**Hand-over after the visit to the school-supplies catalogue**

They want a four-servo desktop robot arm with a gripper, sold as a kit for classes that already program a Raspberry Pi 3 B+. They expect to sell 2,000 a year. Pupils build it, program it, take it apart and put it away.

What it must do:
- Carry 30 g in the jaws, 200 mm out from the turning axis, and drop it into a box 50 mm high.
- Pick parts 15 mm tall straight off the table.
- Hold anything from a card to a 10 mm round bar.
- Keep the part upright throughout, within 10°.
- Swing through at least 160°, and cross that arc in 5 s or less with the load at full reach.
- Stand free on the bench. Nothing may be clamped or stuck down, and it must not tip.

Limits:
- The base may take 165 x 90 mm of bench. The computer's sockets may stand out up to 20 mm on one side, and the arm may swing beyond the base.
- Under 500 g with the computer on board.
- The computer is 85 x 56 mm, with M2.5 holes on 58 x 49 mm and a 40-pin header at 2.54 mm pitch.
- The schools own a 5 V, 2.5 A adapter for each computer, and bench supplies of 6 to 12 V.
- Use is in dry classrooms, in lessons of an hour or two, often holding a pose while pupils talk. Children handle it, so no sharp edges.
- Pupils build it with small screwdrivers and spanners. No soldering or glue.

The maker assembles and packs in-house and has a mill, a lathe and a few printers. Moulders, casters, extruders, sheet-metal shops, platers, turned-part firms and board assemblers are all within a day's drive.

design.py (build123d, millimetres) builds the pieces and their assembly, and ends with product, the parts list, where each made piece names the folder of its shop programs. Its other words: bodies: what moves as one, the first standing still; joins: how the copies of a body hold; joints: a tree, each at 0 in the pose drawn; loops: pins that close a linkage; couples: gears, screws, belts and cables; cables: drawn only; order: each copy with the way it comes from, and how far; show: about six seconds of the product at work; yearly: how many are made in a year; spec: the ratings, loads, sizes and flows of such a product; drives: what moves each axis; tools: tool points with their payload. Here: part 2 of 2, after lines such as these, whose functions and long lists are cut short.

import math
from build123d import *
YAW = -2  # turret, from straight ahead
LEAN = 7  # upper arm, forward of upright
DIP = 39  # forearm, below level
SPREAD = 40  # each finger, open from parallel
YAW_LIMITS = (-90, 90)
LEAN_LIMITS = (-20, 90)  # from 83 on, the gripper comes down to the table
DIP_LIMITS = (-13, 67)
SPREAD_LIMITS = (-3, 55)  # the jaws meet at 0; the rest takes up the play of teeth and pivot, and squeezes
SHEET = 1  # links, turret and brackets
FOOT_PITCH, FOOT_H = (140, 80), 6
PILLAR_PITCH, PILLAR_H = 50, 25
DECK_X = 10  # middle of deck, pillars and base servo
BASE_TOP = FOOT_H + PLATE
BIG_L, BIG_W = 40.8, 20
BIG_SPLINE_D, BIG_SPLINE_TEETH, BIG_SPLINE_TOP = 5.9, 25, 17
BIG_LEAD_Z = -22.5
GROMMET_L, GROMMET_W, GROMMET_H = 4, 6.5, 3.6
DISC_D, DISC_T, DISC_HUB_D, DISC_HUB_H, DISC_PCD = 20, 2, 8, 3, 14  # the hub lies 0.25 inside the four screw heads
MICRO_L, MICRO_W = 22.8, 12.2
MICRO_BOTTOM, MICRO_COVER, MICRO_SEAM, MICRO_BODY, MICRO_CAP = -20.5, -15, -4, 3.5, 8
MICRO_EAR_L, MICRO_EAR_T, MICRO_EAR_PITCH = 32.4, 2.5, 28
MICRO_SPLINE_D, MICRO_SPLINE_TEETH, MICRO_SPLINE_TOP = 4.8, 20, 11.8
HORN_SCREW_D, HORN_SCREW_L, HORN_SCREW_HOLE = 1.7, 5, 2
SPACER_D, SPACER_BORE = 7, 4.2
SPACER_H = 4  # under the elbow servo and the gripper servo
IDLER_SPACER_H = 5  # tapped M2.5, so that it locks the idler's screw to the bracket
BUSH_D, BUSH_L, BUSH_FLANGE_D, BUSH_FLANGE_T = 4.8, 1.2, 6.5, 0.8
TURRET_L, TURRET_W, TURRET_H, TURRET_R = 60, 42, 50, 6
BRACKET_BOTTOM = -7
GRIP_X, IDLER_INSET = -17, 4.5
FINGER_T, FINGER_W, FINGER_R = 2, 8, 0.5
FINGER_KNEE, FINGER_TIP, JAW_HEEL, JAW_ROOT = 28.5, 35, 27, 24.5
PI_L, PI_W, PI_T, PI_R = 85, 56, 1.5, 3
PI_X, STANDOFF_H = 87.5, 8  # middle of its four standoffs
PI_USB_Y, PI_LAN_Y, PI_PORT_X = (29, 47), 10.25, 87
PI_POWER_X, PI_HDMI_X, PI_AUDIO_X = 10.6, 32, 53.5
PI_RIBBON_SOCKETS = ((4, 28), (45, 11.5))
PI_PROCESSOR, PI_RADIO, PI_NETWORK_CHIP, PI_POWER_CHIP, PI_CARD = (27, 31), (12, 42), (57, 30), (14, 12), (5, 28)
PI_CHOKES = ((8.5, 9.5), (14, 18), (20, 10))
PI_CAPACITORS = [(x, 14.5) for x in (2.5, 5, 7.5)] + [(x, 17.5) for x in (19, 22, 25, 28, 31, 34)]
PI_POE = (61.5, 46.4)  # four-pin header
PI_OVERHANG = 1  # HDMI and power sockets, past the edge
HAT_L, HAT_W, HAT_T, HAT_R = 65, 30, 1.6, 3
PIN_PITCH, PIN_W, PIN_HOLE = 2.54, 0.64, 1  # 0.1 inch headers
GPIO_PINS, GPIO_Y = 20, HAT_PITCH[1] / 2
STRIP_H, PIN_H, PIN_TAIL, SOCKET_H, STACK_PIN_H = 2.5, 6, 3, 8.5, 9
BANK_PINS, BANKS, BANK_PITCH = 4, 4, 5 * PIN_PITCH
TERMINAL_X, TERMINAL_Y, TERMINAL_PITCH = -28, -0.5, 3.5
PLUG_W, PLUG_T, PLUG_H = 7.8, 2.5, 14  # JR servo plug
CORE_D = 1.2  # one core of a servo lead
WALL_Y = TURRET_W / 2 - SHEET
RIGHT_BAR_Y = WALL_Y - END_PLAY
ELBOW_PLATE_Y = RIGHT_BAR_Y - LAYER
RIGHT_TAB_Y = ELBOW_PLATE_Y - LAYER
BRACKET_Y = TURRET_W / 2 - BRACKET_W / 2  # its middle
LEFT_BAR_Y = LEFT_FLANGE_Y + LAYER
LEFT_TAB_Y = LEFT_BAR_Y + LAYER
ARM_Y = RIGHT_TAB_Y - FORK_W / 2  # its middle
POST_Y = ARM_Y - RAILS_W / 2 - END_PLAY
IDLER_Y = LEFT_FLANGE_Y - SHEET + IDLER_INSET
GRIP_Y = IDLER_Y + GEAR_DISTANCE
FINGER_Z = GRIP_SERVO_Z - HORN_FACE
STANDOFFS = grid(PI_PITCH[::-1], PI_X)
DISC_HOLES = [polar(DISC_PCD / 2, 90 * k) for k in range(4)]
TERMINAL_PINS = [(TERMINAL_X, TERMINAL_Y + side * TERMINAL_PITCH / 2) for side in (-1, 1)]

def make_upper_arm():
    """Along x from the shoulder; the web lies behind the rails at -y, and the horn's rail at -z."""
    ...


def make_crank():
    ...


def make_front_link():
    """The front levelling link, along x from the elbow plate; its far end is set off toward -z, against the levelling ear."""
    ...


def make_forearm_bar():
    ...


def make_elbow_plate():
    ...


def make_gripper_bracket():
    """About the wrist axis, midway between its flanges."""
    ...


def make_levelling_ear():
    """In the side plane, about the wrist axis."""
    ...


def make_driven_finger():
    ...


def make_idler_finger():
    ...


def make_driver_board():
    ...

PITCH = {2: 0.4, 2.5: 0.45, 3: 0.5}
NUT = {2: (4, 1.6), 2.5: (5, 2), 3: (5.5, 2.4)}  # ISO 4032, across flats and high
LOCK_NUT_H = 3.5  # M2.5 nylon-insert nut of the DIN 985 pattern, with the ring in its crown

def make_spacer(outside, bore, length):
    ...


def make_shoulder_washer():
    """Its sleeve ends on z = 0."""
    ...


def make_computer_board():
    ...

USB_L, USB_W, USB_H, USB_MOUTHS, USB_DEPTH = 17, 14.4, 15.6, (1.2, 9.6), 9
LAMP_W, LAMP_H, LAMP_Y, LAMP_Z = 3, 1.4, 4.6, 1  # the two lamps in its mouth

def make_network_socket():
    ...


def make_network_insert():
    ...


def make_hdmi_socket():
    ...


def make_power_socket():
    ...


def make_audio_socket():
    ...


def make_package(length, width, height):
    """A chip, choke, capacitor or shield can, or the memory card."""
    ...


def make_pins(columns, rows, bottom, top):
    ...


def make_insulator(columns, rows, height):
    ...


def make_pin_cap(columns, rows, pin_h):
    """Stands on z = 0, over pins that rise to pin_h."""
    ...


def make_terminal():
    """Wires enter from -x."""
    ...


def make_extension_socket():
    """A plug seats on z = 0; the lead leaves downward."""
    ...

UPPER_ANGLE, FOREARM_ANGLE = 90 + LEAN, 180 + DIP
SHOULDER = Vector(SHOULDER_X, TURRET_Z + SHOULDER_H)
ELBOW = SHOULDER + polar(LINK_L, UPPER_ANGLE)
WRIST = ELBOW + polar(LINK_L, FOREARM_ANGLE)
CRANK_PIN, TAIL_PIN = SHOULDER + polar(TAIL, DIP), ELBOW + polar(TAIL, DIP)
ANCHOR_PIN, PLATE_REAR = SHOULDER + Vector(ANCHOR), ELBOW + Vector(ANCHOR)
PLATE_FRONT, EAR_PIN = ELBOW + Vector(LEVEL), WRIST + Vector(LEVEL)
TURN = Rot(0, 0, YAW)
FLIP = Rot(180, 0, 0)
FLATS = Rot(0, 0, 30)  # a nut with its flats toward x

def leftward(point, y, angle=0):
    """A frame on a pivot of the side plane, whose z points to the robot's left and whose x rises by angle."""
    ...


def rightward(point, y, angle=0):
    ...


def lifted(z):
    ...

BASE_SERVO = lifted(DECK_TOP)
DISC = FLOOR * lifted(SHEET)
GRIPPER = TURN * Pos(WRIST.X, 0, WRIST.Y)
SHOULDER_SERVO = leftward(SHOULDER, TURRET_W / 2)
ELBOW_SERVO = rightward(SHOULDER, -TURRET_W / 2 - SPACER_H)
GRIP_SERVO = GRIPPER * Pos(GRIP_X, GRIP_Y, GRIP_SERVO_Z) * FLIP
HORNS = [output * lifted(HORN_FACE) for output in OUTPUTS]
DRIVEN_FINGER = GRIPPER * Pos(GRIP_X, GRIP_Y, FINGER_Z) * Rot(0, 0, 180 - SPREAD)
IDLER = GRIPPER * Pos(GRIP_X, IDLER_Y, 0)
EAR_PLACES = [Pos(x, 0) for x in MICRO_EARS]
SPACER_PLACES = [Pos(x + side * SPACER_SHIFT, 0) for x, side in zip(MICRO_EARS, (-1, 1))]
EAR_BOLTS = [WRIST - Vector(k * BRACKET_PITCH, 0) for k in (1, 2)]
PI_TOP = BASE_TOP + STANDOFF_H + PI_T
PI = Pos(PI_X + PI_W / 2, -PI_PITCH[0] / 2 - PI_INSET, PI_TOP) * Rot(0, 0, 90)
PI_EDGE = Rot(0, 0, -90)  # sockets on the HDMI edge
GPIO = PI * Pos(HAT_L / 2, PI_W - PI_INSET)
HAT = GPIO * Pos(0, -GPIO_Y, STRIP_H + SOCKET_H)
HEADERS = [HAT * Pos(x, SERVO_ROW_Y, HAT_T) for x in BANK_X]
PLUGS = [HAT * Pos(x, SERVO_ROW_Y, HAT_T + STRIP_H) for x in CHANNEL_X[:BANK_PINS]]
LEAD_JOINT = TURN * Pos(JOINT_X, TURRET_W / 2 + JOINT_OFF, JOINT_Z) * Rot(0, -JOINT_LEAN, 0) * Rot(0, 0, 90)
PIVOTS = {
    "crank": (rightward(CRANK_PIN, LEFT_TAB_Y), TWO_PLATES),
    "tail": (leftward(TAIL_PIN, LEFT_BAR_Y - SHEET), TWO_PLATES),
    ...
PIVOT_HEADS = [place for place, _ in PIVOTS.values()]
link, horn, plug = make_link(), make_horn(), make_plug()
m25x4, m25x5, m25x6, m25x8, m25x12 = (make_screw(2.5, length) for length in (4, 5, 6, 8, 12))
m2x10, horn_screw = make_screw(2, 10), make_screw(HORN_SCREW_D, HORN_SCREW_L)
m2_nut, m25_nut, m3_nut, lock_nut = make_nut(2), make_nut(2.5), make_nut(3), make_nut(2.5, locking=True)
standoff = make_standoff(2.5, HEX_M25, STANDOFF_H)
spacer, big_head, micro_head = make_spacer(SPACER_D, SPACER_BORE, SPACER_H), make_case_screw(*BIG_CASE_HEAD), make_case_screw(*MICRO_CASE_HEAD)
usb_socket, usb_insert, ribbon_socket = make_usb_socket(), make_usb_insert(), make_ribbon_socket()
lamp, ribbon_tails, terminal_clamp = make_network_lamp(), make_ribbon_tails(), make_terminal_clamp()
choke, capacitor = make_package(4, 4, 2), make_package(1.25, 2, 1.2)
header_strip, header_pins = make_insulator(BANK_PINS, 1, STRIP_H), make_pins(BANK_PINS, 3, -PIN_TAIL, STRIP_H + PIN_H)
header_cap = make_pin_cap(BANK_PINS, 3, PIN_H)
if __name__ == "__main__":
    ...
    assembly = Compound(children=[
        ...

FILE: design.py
        *[GRIP_SERVO * place * spacer for place in SPACER_PLACES],  # Grip servo spacer
        *[GRIP_SERVO * ear * lifted(SPACER_H + SHEET) * m2x10 for ear in EAR_PLACES],  # Servo screw
        *[GRIP_SERVO * ear * lifted(-MICRO_EAR_T) * FLIP * FLATS * m2_nut for ear in EAR_PLACES],  # Servo nut
        leftward(SHOULDER, ARM_Y, UPPER_ANGLE) * make_upper_arm(),  # Upper arm-1
        rightward(SHOULDER, POST_Y) * make_shoulder_washer(),  # Shoulder washer-1
        leftward(SHOULDER, LEFT_BAR_Y, DIP) * make_crank(),  # Crank-1
        leftward(CRANK_PIN, LEFT_TAB_Y, UPPER_ANGLE) * link,  # Link-1
        leftward(ANCHOR_PIN, RIGHT_BAR_Y, UPPER_ANGLE) * link,  # Link-2
        leftward(ELBOW, RIGHT_BAR_Y, FOREARM_ANGLE) * link,  # Link-3
        leftward(PLATE_FRONT, RIGHT_TAB_Y, FOREARM_ANGLE) * make_front_link(),  # Front link-1
        leftward(ELBOW, LEFT_BAR_Y, FOREARM_ANGLE) * make_forearm_bar(),  # Forearm bar-1
        leftward(ELBOW, ELBOW_PLATE_Y) * make_elbow_plate(),  # Elbow plate-1
        GRIPPER * Pos(0, BRACKET_Y) * make_gripper_bracket(),  # Gripper bracket-1
        leftward(WRIST, WALL_Y) * make_levelling_ear(),  # Levelling ear-1
        *[leftward(at, WALL_Y - SHEET) * m25x5 for at in EAR_BOLTS],  # Ear screw
        *[rightward(at, TURRET_W / 2) * FLATS * m25_nut for at in EAR_BOLTS],  # Ear nut
        DRIVEN_FINGER * make_driven_finger(),  # Driven finger-1
        IDLER * lifted(FINGER_Z) * Rot(0, 0, 180 + SPREAD) * make_idler_finger(),  # Idler finger-1
        IDLER * lifted(BRACKET_BOTTOM - IDLER_SPACER_H) * make_spacer(SPACER_D, 2.5, IDLER_SPACER_H),  # Idler spacer-1
        *[place * m25x6 for place in PIVOT_HEADS[:-3]],  # Pivot screw
        *[place * m25x8 for place in PIVOT_HEADS[-3:-1]],  # Long pivot screw
        PIVOT_HEADS[-1] * m25x12,  # Idler screw-1
        *[place * lifted(-grip) * FLIP * lock_nut for place, grip in PIVOTS.values()],  # Lock nut
        *[Pos(x, y, BASE_TOP) * standoff for x, y in STANDOFFS],  # Standoff
        *[Pos(x, y, FOOT_H) * FLIP * m25x8 for x, y in STANDOFFS],  # Standoff screw
        *[Pos(x, y, PI_TOP) * m25x5 for x, y in STANDOFFS],  # Computer screw
        PI * make_computer_board(),  # Computer board-1
        *[PI * Pos(PI_PORT_X, y) * usb_socket for y in PI_USB_Y],  # USB socket
        *[PI * Pos(PI_PORT_X, y, z) * usb_insert for y in PI_USB_Y for z in USB_MOUTHS],  # USB insert
        PI * Pos(PI_PORT_X, PI_LAN_Y) * make_network_socket(),  # Network socket-1
        PI * Pos(PI_PORT_X, PI_LAN_Y) * make_network_insert(),  # Network insert-1
        PI * Pos(PI_PORT_X, PI_LAN_Y - LAMP_Y, LAMP_Z) * lamp,  # Green lamp-1
        PI * Pos(PI_PORT_X, PI_LAN_Y + LAMP_Y, LAMP_Z) * lamp,  # Yellow lamp-1
        PI * Pos(PI_HDMI_X, -PI_OVERHANG) * PI_EDGE * make_hdmi_socket(),  # HDMI socket-1
        PI * Pos(PI_POWER_X, -PI_OVERHANG) * PI_EDGE * make_power_socket(),  # Power socket-1
        PI * Pos(PI_AUDIO_X, 0) * PI_EDGE * make_audio_socket(),  # Audio socket-1
        *[PI * Pos(at) * ribbon_socket for at in PI_RIBBON_SOCKETS],  # Ribbon socket
        *[PI * Pos(at) * ribbon_tails for at in PI_RIBBON_SOCKETS],  # Ribbon tails
        PI * Pos(PI_PROCESSOR) * make_package(14, 14, 2),  # Processor-1
        PI * Pos(PI_RADIO) * make_package(10.5, 13, 1.6),  # Radio shield-1
        PI * Pos(PI_NETWORK_CHIP) * make_package(9, 9, 1),  # Network chip-1
        PI * Pos(PI_POWER_CHIP) * make_package(5, 5, 1),  # Power chip-1
        *[PI * Pos(at) * choke for at in PI_CHOKES],  # Choke
        *[PI * Pos(at) * capacitor for at in PI_CAPACITORS],  # Capacitor
        PI * Pos(*PI_CARD, -PI_T) * FLIP * make_package(15, 11, 1.2),  # Memory card-1
        GPIO * make_insulator(GPIO_PINS, 2, STRIP_H),  # GPIO strip-1
        GPIO * make_pins(GPIO_PINS, 2, 0, STRIP_H + PIN_H),  # GPIO pins-1
        PI * Pos(PI_POE) * make_insulator(2, 2, STRIP_H),  # PoE strip-1
        PI * Pos(PI_POE) * make_pins(2, 2, 0, STRIP_H + PIN_H),  # PoE pins-1
        HAT * make_driver_board(),  # Driver board-1
        GPIO * lifted(STRIP_H) * make_insulator(GPIO_PINS, 2, SOCKET_H),  # Stacking socket-1
        GPIO * lifted(STRIP_H) * make_pins(GPIO_PINS, 2, PIN_H + 0.5, SOCKET_H + HAT_T + STACK_PIN_H),  # Stacking pins-1
        *[place * header_pins for place in HEADERS],  # Header pins
        *[place * Pos(0, PIN_PITCH) * header_strip for place in HEADERS],  # Signal strip
        *[place * header_strip for place in HEADERS],  # Supply strip
        *[place * Pos(0, -PIN_PITCH) * header_strip for place in HEADERS],  # Ground strip
        HAT * Pos(0, GPIO_Y, HAT_T) * make_pin_cap(GPIO_PINS, 2, STACK_PIN_H),  # Stacking cap-1
        *[place * lifted(STRIP_H) * header_cap for place in HEADERS[1:]],  # Header cap
        HAT * Pos(TERMINAL_X, TERMINAL_Y, HAT_T) * make_terminal(),  # Terminal-1
        *[HAT * Pos(x, y, HAT_T) * terminal_clamp for x, y in TERMINAL_PINS],  # Terminal clamp
        *[place * plug for place in (*PLUGS, LEAD_JOINT)],  # Plug
        LEAD_JOINT * make_extension_socket(),  # Extension socket-1
    ])

# ---------------------------------------------------------------- product

BLUE = "#3a6cd0 anodised aluminium"
ALLOY = "aluminium 5052-H32"
COMPUTER = "Raspberry Pi 3 Model B+ computer, 5 V 2.5 A"
BIG_STALL, MICRO_STALL = 1.27, 0.2  # N m
MICRO_AXES = ("shoulder", "elbow", "grip")
BIG_SERVO = f"metal-geared standard servo, MG996R size, 4.8 to 6 V, {BIG_STALL} N m"
MICRO_SERVO = f"MG90S micro servo, 4.8 to 6 V, {MICRO_STALL} N m"
STACKING_HEADER = "stacking header 2 x 20, 2.54 mm, 3 A"
TERMINAL = "screw terminal block, 2 way, 3.5 mm, 10 A"
SERVO_HEADER = "servo pin header 3 x 4, 2.54 mm, 3 A"


def anodised(name):
    return {name: {"folder": name.lower().replace(" ", "_"), "material": ALLOY, "finish": BLUE}}


def thread(d, start, end, male=False, at=(0, 0), pitch=None):
    return {"male": male, "d": d, "pitch": pitch or PITCH[d], "from": [*at, start], "to": [*at, end]}


def bought(name, finish, material, grams=None, threads=()):
    return {"bought": name, "finish": finish, "material": material, **({"grams": grams} if grams else {}), **({"threads": threads} if threads else {})}


def screw(d, length):
    return bought(f"JIS B 1111 pan head screw M{d}x{length}", "nickel", "steel", threads=[thread(d, 0, -length, male=True)])


def hex_standoff(d, length):
    return bought(f"brass hex standoff M{d}x{length}, female both ends", "brass", "brass", threads=[thread(d, 0, length)])


def nylon(outside, bore, length):
    return bought(f"nylon spacer {outside} x {bore} x {length}", "white plastic", "PA6")


def numbered(name, *numbers):
    return [f"{name}-{n}" for n in numbers]


def four(name):
    return numbered(name, 1, 2, 3, 4)


def spot(place, *point):
    return list((place * Pos(*point) if point else place).position)


def way(place, *direction):
    return list((place * Pos(*direction)).position - place.position)


def pivot(name):
    """The screw and the locking nut of a pivot."""
    k = list(PIVOTS).index(name) + 1
    screws = numbered("Pivot screw", *range(1, len(PIVOTS) - 2)) + numbered("Long pivot screw", 1, 2) + ["Idler screw-1"]
    return [screws[k - 1], f"Lock nut-{k}"]


def micro_case_set(k):
    return [f"Micro servo case-{k}", *numbered("Micro servo case screw", 2 * k - 1, 2 * k)]


def micro_servo(k):
    return [*micro_case_set(k), f"Micro servo output-{k}"]


def horn_set(k):
    return [f"{name}-{k}" for name in ("Micro servo output", "Horn", "Horn centre screw", "Horn screw")]


FORWARD, LEFT, RIGHT, REARWARD = way(TURN, -1, 0, 0), way(TURN, 0, -1, 0), way(TURN, 0, 1, 0), way(TURN, 1, 0, 0)
ABOVE, BELOW = [0, 0, 1], [0, 0, -1]


def hinge(name, on, moves, at, axis=LEFT, limits=None, drawn=0):
    return {"name": name, "type": "hinge", "on": on, "moves": moves, "at": spot(at), "axis": axis, **({"range": [v - drawn for v in limits]} if limits else {})}


def loop(first, second, name):
    return {"between": [first, second], "at": spot(PIVOTS[name][0]), "axis": LEFT}


def put(copies, side=ABOVE, travel=30):
    return {"put": [copies] if isinstance(copies, str) else copies, "from": side, "travel": travel}


def bolt(name):
    """A pivot's screw from its head's side, then its nut from the other."""
    (screw_copy, nut_copy), place = pivot(name), PIVOTS[name][0]
    return [put(screw_copy, way(place, 0, 0, 1), 13 if name == "idler" else 8.5), put(nut_copy, way(place, 0, 0, -1), 5.2)]


def lead(start, end, *stations):
    """A flat three-core lead, twisted evenly between its ends. An end is (body, place, way out, step from core to core); a station is (body, place)."""
    bodies, points = zip(*[(body, place.position) for body, place, *_ in (start, *stations, end)])
    ways = [Vector(start[2]), *[((b - a).normalized() + (c - b).normalized()).normalized() for a, b, c in zip(points, points[1:], points[2:])], -Vector(end[2])]
    flat = [Vector(start[3]).normalized()]
    for along in ways[1:]:
        flat.append((flat[-1] - along * flat[-1].dot(along)).normalized())
    twist = flat[-1].get_signed_angle(Vector(end[3]), ways[-1]) / (len(stations) + 1)
    steps = [Vector(start[3]), *[flat[k].rotate(Axis((0, 0, 0), ways[k]), k * twist) * CORE_D for k in range(1, len(stations) + 1)], Vector(end[3])]
    through = lambda core: [[body, list(point + step * core), list(along)] for body, point, along, step in zip(bodies, points, ways, steps)]
    return [{"d": CORE_D, "finish": f"{colour} plastic", "through": through(core)} for core, colour in zip((-1, 0, 1), ("#5a3028", "#d83a28", "#f5a623"))]


def from_servo(body, servo):
    return body, servo * Pos(-MICRO_W / 2, 0, MICRO_COVER), way(servo, -1, 0, 0), way(servo, 0, -CORE_D, 0)


def from_plug(body, place):
    return body, place * lifted(PLUG_H), way(place, 0, 0, 1), way(place, 0, PIN_PITCH, 0)


def on(body, *points):
    return [(body, (Pos() if body == "base" else TURN) * Pos(*point)) for point in points]


def to_channel(k):
    """Over the stacking pins and down into the k-th plug."""
    y = PLUGS[k].position.Y
    return on("base", (50 + k, y + 10 + 2 * k, 45), (65, y + 5 + k, 52.5), (79, y + 0.5, 54.5))


# The micro servos' leads are 250 long and the extension 150. Their spare length lies in loops behind the base servo, and is the slack for the base axis.
ELBOW_LEAD = lead(
    from_servo("turret", ELBOW_SERVO), from_plug("base", PLUGS[0]),
    *on("turret", (-29, -39.5, 75), (-17.5, -37.5, 60)),
    *on("base", (3, -34, 43), (14, -32, 33), (23, -25, 28), (31, -17, 24), (34.5, -7, 18), (33.5, 9, 14), (36.5, 15, 14), (42.5, 15, 14), (45.5, 9, 14)),
    *on("base", (45, -6, 15.5), (44, -16, 22), (44.5, -17, 34)), *to_channel(0),
)
SHOULDER_LEAD = lead(
    from_servo("turret", SHOULDER_SERVO), from_plug("base", PLUGS[1]),
    *on("turret", (-29, 36, 75), (-21, 34.5, 59)),
    *on("base", (-7, 32.5, 43), (5, 32, 27), (20, 32, 16), (35, 31.5, 14), (47, 22, 14), (52, 5, 14), (53, -14, 14), (53.5, -23, 20), (52.5, -19, 30), (50, -10, 35)),
    *to_channel(1),
)
BASE_LEAD = lead(
    ("base", BASE_SERVO * Pos(DECK_X - BIG_L / 2 - GROMMET_L, 0, BIG_LEAD_Z), [-1, 0, 0], [0, CORE_D, 0]), from_plug("base", PLUGS[2]),
    *on("base", (-23, 3, 23), (-16, 12, 29.5), (5, 15, 25), (30, 14, 22), (43, 5, 28)), *to_channel(2),
)
GRIP_LEAD = lead(
    from_servo("gripper", GRIP_SERVO), from_plug("turret", LEAD_JOINT),
    *on("gripper", (-117, 8, 129.5), (-109, 11, 138)), *on("front link", (-68, 20, 159)),
    *on("elbow plate", (-31, 24, 177), (-9, 24.5, 179.5), (3, 25, 168)), *on("rear link", (13, 25, 135)), *on("turret", (19.5, 25, 98)),
)
EXTENSION_LEAD = lead(
    ("turret", LEAD_JOINT * lifted(-PLUG_H - 2), way(LEAD_JOINT, 0, 0, -1), way(LEAD_JOINT, 0, PIN_PITCH, 0)), from_plug("base", PLUGS[3]),
    *on("turret", (35, 21, 45)),
    *on("base", (49, 17, 42), (50, 29, 33), (51, 36.5, 21), (55, 31, 14), (56, 18, 18), (55.5, 10, 27), (54, 7, 37)), *to_channel(3),
)

# The two lifting servos face each other on one axis, so the crank is screwed to its servo first.
# It goes in through the left window in one straight move, tipped, and the servo is then swung square.
HOOK_CRANK = {
    "put": ["@crank"],
    "turn": {"at": spot(TURN, SHOULDER.X + 8, -WALL_Y, SHOULDER.Y + 15), "axis": way(TURN, -2, 0, 1), "angle": 30},
    "path": [way(TURN, -22, -20, -22)],
}

COMPUTER_PARTS = [
    "Computer board-1", *numbered("USB socket", 1, 2), *four("USB insert"), "Network socket-1", "Network insert-1", "HDMI socket-1",
    "Power socket-1", "Audio socket-1", *numbered("Ribbon socket", 1, 2), "Processor-1", "Radio shield-1", "Network chip-1", "Power chip-1",
    *numbered("Choke", *range(1, len(PI_CHOKES) + 1)), *numbered("Capacitor", *range(1, len(PI_CAPACITORS) + 1)), "Memory card-1", "GPIO strip-1", "GPIO pins-1",
    "Green lamp-1", "Yellow lamp-1", *numbered("Ribbon tails", 1, 2), "PoE strip-1", "PoE pins-1",
]

product = {
    "name": "Four-servo desktop robot arm for Raspberry Pi",
    "yearly": 2000,
    "pieces": {
        **anodised("Base plate"), **anodised("Deck"), **anodised("Turret"), **anodised("Shoulder post"), **anodised("Upper arm"),
        **anodised("Crank"), **anodised("Link"), **anodised("Front link"), **anodised("Forearm bar"), **anodised("Elbow plate"), **anodised("Gripper bracket"),
        **anodised("Levelling ear"), **anodised("Driven finger"), **anodised("Idler finger"),
        "Driver board": {"folder": "driver_board", "material": "FR4", "finish": "#1d3a66 plastic"},
        "Base servo case": bought(BIG_SERVO, "black plastic", "PA6", 53.5),
        "Base servo grommet": bought(BIG_SERVO, "black rubber", "rubber", 0.1),
        "Base servo case screw": bought(BIG_SERVO, "nickel", "steel"), "Micro servo case screw": bought(MICRO_SERVO, "nickel", "steel"),
        "Base servo output": bought(BIG_SERVO, "brass", "brass", 1.4, [thread(3, BIG_SPLINE_TOP, BIG_SPLINE_TOP - 6)]),
        "Servo disc": bought("aluminium servo disc 25T, 20 mm", "aluminium", "aluminium", threads=[thread(3, 0, DISC_T, at=(p.X, p.Y)) for p in DISC_HOLES]),
        "Micro servo case": bought(MICRO_SERVO, "#242226 plastic", "PC", 12.8),
        "Micro servo output": bought(MICRO_SERVO, "steel", "steel", 0.8, [thread(2.5, MICRO_SPLINE_TOP, MICRO_SPLINE_TOP - 5)]),
        "Horn": bought("single-arm servo horn 20T", "black plastic", "PA6"),
        "Foot": hex_standoff(3, FOOT_H), "Pillar": hex_standoff(3, PILLAR_H), "Standoff": hex_standoff(2.5, STANDOFF_H),
        "Elbow servo spacer": nylon(SPACER_D, SPACER_BORE, SPACER_H), "Grip servo spacer": nylon(SPACER_D, SPACER_BORE, SPACER_H),
        "Idler spacer": bought(f"round nylon spacer {SPACER_D} x {IDLER_SPACER_H}, tapped M2.5", "white plastic", "PA6", threads=[thread(2.5, 0, IDLER_SPACER_H)]),
        "Shoulder washer": bought(f"nylon shoulder washer for M2.5, sleeve {BUSH_D} x {BUSH_L}, flange {BUSH_FLANGE_D}", "white plastic", "PA6"),
        "Foot screw": screw(3, 8), "Pillar screw": screw(3, 8), "Deck screw": screw(3, 8), "Base servo screw": screw(3, 10),
        "Disc screw": screw(3, 6), "Disc centre screw": screw(3, 5), "Horn centre screw": screw(2.5, 4),
        "Post screw": screw(2.5, 5), "Ear screw": screw(2.5, 5), "Pivot screw": screw(2.5, 6), "Long pivot screw": screw(2.5, 8),
        "Idler screw": screw(2.5, 12), "Standoff screw": screw(2.5, 8), "Computer screw": screw(2.5, 5),
        "Shoulder servo screw": screw(2, 10), "Servo screw": screw(2, 10),
        "Horn screw": bought(f"pan head tapping screw {HORN_SCREW_D}x{HORN_SCREW_L}", "nickel", "steel", threads=[thread(HORN_SCREW_D, 0, -HORN_SCREW_L, male=True, pitch=-0.6)]),
        "Base servo nut": {"bought": "ISO4032 M3"}, "Post nut": {"bought": "ISO4032 M2.5"}, "Ear nut": {"bought": "ISO4032 M2.5"},
        "Servo nut": {"bought": "ISO4032 M2"},
        "Lock nut": bought(f"nylon-insert lock nut M2.5, DIN 985 pattern, {LOCK_NUT_H} high", "nickel", "steel", threads=[thread(2.5, 0, NUT[2.5][1])]),
        "Computer board": bought(COMPUTER, "#2c7a48 plastic", "FR4", 18),
        "USB socket": bought(COMPUTER, "nickel", "steel", 4), "USB insert": bought(COMPUTER, "black plastic", "PA6", 0.5),
        "Network socket": bought(COMPUTER, "nickel", "steel", 5), "Network insert": bought(COMPUTER, "black plastic", "PA6", 1.5),
        "HDMI socket": bought(COMPUTER, "nickel", "steel", 1.8), "Power socket": bought(COMPUTER, "nickel", "steel", 0.3),
        "Audio socket": bought(COMPUTER, "black plastic", "PA6", 0.7), "Ribbon socket": bought(COMPUTER, "black plastic", "PA6", 0.5),
        "Processor": bought(COMPUTER, "nickel", "steel", 1.5), "Radio shield": bought(COMPUTER, "nickel", "steel", 0.6),
        "Network chip": bought(COMPUTER, "black plastic", "PA6", 0.2), "Power chip": bought(COMPUTER, "black plastic", "PA6", 0.1),
        "Choke": bought(COMPUTER, "dark grey plastic", "PA6"), "Capacitor": bought(COMPUTER, "#b08a5a plastic", "PA6"),
        "Memory card": bought(COMPUTER, "black plastic", "PA6", 0.3),
        "GPIO strip": bought(COMPUTER, "black plastic", "PA6", 0.9), "GPIO pins": bought(COMPUTER, "gold", "brass", 1.5),
        "PoE strip": bought(COMPUTER, "black plastic", "PA6"), "PoE pins": bought(COMPUTER, "gold", "brass"), "Ribbon tails": bought(COMPUTER, "nickel", "brass"),
        "Green lamp": bought(COMPUTER, "#4f9a5a plastic", "PC"), "Yellow lamp": bought(COMPUTER, "#c9b93c plastic", "PC"),
        "Stacking socket": bought(STACKING_HEADER, "black plastic", "PA6", 2.5), "Stacking pins": bought(STACKING_HEADER, "nickel", "brass", 2),
        "Header pins": bought(SERVO_HEADER, "nickel", "brass"), "Signal strip": bought(SERVO_HEADER, "#ecd43c plastic", "PA6"),
        "Supply strip": bought(SERVO_HEADER, "#d0342c plastic", "PA6"), "Ground strip": bought(SERVO_HEADER, "black plastic", "PA6"),
        "Terminal": bought(TERMINAL, "#7fd49a plastic", "PA6", 1.2), "Terminal clamp": bought(TERMINAL, "nickel", "brass"),
        "Plug": bought("JR servo plug, 3 way, 3 A", "black plastic", "PA6", 0.5),
        "Extension socket": bought("JR servo extension lead socket, 3 way, 3 A", "black plastic", "PA6", 0.9),
        "Stacking cap": bought("pin header cap 2 x 20, 2.54 mm", "black plastic", "PA6"),
        "Header cap": bought("pin header cap 3 x 4, 2.54 mm", "black plastic", "PA6"),
    },
    "bodies": {
        "base": ["Base plate-1"],
        "turret": [
            "Turret-1", "Base servo output-1", "Servo disc-1", *four("Disc screw"), "Disc centre screw-1", "Shoulder post-1", "Post screw-1", "Post nut-1",
            *micro_case_set(1), *micro_case_set(2), *numbered("Shoulder servo screw", 1, 2), *numbered("Servo screw", 1, 2), *four("Servo nut"),
            *numbered("Elbow servo spacer", 1, 2), *pivot("post"), "Shoulder washer-1", *pivot("anchor"), "Plug-5", "Extension socket-1",
        ],
        "upper arm": ["Upper arm-1", *horn_set(1), *pivot("left elbow"), *pivot("right elbow")],
        "crank": ["Crank-1", *horn_set(2), *pivot("crank")],
        "drive rod": ["Link-1"],
        "forearm": ["Forearm bar-1", *pivot("tail")],
        "right bar": ["Link-3"],
        "rear link": ["Link-2"],
        "elbow plate": ["Elbow plate-1", *pivot("plate rear"), *pivot("plate front")],
        "front link": ["Front link-1"],
        "gripper": [
            "Gripper bracket-1", "Levelling ear-1", *numbered("Ear screw", 1, 2), *numbered("Ear nut", 1, 2), *micro_case_set(3),
            *numbered("Grip servo spacer", 1, 2), *numbered("Servo screw", 3, 4), *numbered("Servo nut", 5, 6), "Idler spacer-1",
            *pivot("left wrist"), *pivot("right wrist"), *pivot("ear"), *pivot("idler"),
        ],
        "driven finger": ["Driven finger-1", *horn_set(3)],
        "idler finger": ["Idler finger-1"],
    },
    "joins": [
        *[[part, "Driver board-1", "solder"] for part in ("Stacking pins-1", *numbered("Terminal clamp", 1, 2), *four("Header pins"))],
        ["Stacking socket-1", "GPIO pins-1", "press"],
        *[[copy, "Header pins-1", "press"] for copy in four("Plug")],
        ["Plug-5", "Extension socket-1", "press"],
        ["Stacking cap-1", "Stacking pins-1", "press"],
        *[[f"Header cap-{k}", f"Header pins-{k + 1}", "press"] for k in range(1, BANKS)],
    ],
    # The controller also keeps lean and dip within 65 degrees of each other, short of where the links meet, and the jaws 10 above the table;
    # the ranges are each axis's own
    "joints": [
        hinge("base", "base", "turret", DISC, ABOVE, YAW_LIMITS, YAW),
        hinge("shoulder", "turret", "upper arm", HORNS[0], LEFT, LEAN_LIMITS, LEAN),
        hinge("elbow", "turret", "crank", HORNS[1], LEFT, DIP_LIMITS, DIP),
        hinge("rod pivot", "crank", "drive rod", PIVOTS["crank"][0]),
        hinge("forearm pivot", "upper arm", "forearm", PIVOTS["left elbow"][0]),
        hinge("right bar pivot", "upper arm", "right bar", PIVOTS["right elbow"][0]),
        hinge("plate pivot", "upper arm", "elbow plate", PIVOTS["right elbow"][0]),
        hinge("rear link pivot", "turret", "rear link", PIVOTS["anchor"][0]),
        hinge("front link pivot", "elbow plate", "front link", PIVOTS["plate front"][0]),
        hinge("wrist", "forearm", "gripper", PIVOTS["left wrist"][0]),
        hinge("grip", "gripper", "driven finger", HORNS[2], BELOW, SPREAD_LIMITS, SPREAD),
        hinge("idler", "gripper", "idler finger", IDLER * lifted(FINGER_Z), BELOW),
    ],
    "loops": [
        loop("drive rod", "forearm", "tail"),
        loop("rear link", "elbow plate", "plate rear"),
        loop("right bar", "gripper", "right wrist"),
        loop("front link", "gripper", "ear"),
    ],
    "couples": [{"follows": "idler", "drive": "grip", "ratio": -1, "between": ["Idler finger-1", "Driven finger-1"]}],
    # Peak is the stall torque at 4.8 V; half of it is held for long.
    "drives": [
        {"joint": "base", "by": ["Base servo case-1", "Base servo output-1"], "rated": BIG_STALL / 2, "peak": BIG_STALL, "speed": 300},
        *[{"joint": joint, "by": [f"Micro servo case-{k}", f"Micro servo output-{k}"], "rated": MICRO_STALL / 2, "peak": MICRO_STALL, "speed": 545} for k, joint in enumerate(MICRO_AXES, 1)],
    ],
    # With the payload the shoulder holds 0.059 N m and the elbow 0.047; the jaws press 1.6 N.
    # Loaded and at full reach sideways, the weight bears 32.0 from the middle line, and the feet reach out to 42.3.
    # With all three axes at their worst it bears at 30.8 when BRISK, within SIDE_REACH, and at 33.3 when GENTLE.
    "tools": [{"on": "Gripper bracket-1", "at": spot(GRIPPER, GRIP_X - (JAW_HEEL + FINGER_TIP) / 2, (GRIP_Y + IDLER_Y) / 2, FINGER_Z + FINGER_T / 2), "payload_kg": 0.03}],

    # Rails: the computer has 5 V, 2.5 A from its own adapter at its micro-USB socket, and takes 1 A. Only ground and I2C join it to the driver.
    # The servos have 5 V, 4 A at peak, from the driver's step-down converter, fed at the terminal with 6 to 12 V, 20 W, through a 4 A fuse and a
    # transistor against swapped wires. 3.3 V, 10 mA for the PCA9685 comes from that rail by the driver's own regulator.
    # Channel 0: elbow servo; 1: shoulder servo; 2: base servo; 3: gripper servo, by the extension lead. Brown is ground, red 5 V, orange the pulse.
    # Stalled, the base servo takes 1.45 A and a micro servo 0.5 A, 2.95 A in all; plugs and 26 AWG cores bear 2 A and more.
    # Each servo holds its own bridge and potentiometer. There is no brake and no stop button: cutting the terminal's supply stops the arm,
    # and the pulses then stay off until the computer starts them again.
    "cables": [*ELBOW_LEAD, *SHOULDER_LEAD, *BASE_LEAD, *GRIP_LEAD, *EXTENSION_LEAD],
    # Each servo is centred under power before its horn goes on. The splines leave up to 9 degrees, which the controller keeps as an offset:
    # shoulder, elbow and grip use at most 110 of a servo's 180 degrees, so no horn has to come off again.
    "order": [
        {"put": ["Base plate-1"]},
        put(four("Foot"), BELOW), put(four("Foot screw")),
        put(four("Pillar")), put(four("Pillar screw"), BELOW),
        put(four("Standoff")), put(four("Standoff screw"), BELOW),
        {"group": "deck", "steps": [
            {"put": ["Deck-1"]},
            put(["Base servo case-1", "Base servo grommet-1", *four("Base servo case screw"), "Base servo output-1"], travel=40),
            put(four("Base servo screw")), put(four("Base servo nut"), BELOW),
        ]},
        put("@deck", travel=40), put(four("Deck screw")),
        {"group": "upper arm", "steps": [
            {"put": ["Upper arm-1"]},
            {"put": ["Horn-1"], "path": [way(HORNS[0], 0, 0, 4), way(HORNS[0], -25, 0, 0)]},
            put("Horn screw-1", RIGHT),
        ]},
        {"group": "crank", "steps": [
            {"put": ["Crank-1"]}, put("Horn-2", RIGHT), put("Horn screw-2", LEFT),
            put(micro_servo(2), LEFT), put("Horn centre screw-2", RIGHT),
        ]},
        {"group": "turret", "steps": [
            {"put": ["Turret-1"]},
            put("Servo disc-1", travel=60), put(four("Disc screw"), BELOW),
            put(micro_servo(1), RIGHT),
            put(numbered("Shoulder servo screw", 1, 2), LEFT, 12), put(numbered("Servo nut", 1, 2), RIGHT),  # driven with a 2 mm blade through the left wall's ear holes
            {"put": ["@upper arm"], "path": [way(TURN, 0, -4, 0), way(TURN, -40, 0, 0)]},
            put("Horn centre screw-1", LEFT, 40),  # straight in through the left window and the left rail
            put("Shoulder post-1", FORWARD), put("Post screw-1", BELOW), put("Post nut-1", travel=5),
            bolt("post")[0], put("Shoulder washer-1", RIGHT, 7.2), bolt("post")[1],
            HOOK_CRANK,  # the turret lies on its right side from here on: the spacers rest on the wall, and the servo on them
            put("Elbow servo spacer-1", FORWARD), put("Elbow servo spacer-2", REARWARD),
            put(numbered("Servo screw", 1, 2), LEFT), put(numbered("Servo nut", 3, 4), RIGHT, 3),
        ]},
        put("@turret"), put("Disc centre screw-1", travel=10),
        put("Link-1", RIGHT, 5), put(pivot("crank")[1]), bolt("crank")[0],  # with the crank turned up, driver and spanner pass over the walls
        put("Forearm bar-1", LEFT), *bolt("left elbow"), *bolt("tail"),
        put("Elbow plate-1", RIGHT), put("Link-3", RIGHT), *bolt("right elbow"),
        put("Link-2"), *bolt("anchor"), *bolt("plate rear"),
        put("Front link-1", LEFT, 8), *bolt("plate front"),
        {"group": "bracket", "steps": [
            {"put": ["Gripper bracket-1"]},
            put("Levelling ear-1"), put(numbered("Ear screw", 1, 2), LEFT, 8), put(numbered("Ear nut", 1, 2), RIGHT),  # driven through the left flange
            bolt("idler")[0], put("Idler spacer-1", BELOW), put("Idler finger-1", BELOW), bolt("idler")[1],  # upside down; the spacer locks the screw
        ]},
        put("@bracket", FORWARD, 40), *bolt("ear"), *bolt("left wrist"), *bolt("right wrist"),
        put(numbered("Grip servo spacer", 1, 2)), put(micro_servo(3)),
        put(numbered("Servo screw", 3, 4), BELOW), put(numbered("Servo nut", 5, 6)),
        {"group": "finger", "steps": [{"put": ["Driven finger-1"]}, put("Horn-3", BELOW), put("Horn screw-3")]},
        put("@finger", BELOW), put("Horn centre screw-3", BELOW),
        put(COMPUTER_PARTS), put(four("Computer screw")),
        {"group": "driver", "steps": [
            {"put": ["Driver board-1"]},
            put(["Stacking socket-1", "Stacking pins-1"], BELOW),
            *[put([f"{name}-{k}" for name in ("Header pins", "Signal strip", "Supply strip", "Ground strip")]) for k in range(1, BANKS + 1)],
            put(["Terminal-1", *numbered("Terminal clamp", 1, 2)]),
            put("Stacking cap-1"), put(numbered("Header cap", 1, 2, 3)),
        ]},
        put("@driver", travel=15),
        *[put(copy, travel=15) for copy in four("Plug")],
        put("Extension socket-1", RIGHT), put("Plug-5", way(LEAD_JOINT, 0, 0, 1), 12),
    ],
    "show": [
        {"move": {"base": 47, "shoulder": 60, "elbow": 21}, "seconds": 1},
        {"move": {"shoulder": 77, "elbow": 17}, "seconds": 0.5},
        {"move": {"grip": -34}, "seconds": 0.4},
        {"move": {"shoulder": 5, "elbow": -42}, "seconds": 1},
        {"move": {"base": -43}, "seconds": 1.2},
        {"move": {"shoulder": 77, "elbow": 17}, "seconds": 1},
        {"move": {"grip": 0}, "seconds": 0.4},
        {"move": {"base": 0, "shoulder": 0, "elbow": 0}, "seconds": 1.1},
    ],
    "spec": {
        "grams": 435, "volts": 5,
        "loads": [{"joint": "base", "newton_metres": BIG_STALL}, *[{"joint": joint, "newton_metres": MICRO_STALL} for joint in MICRO_AXES]],
    },
}
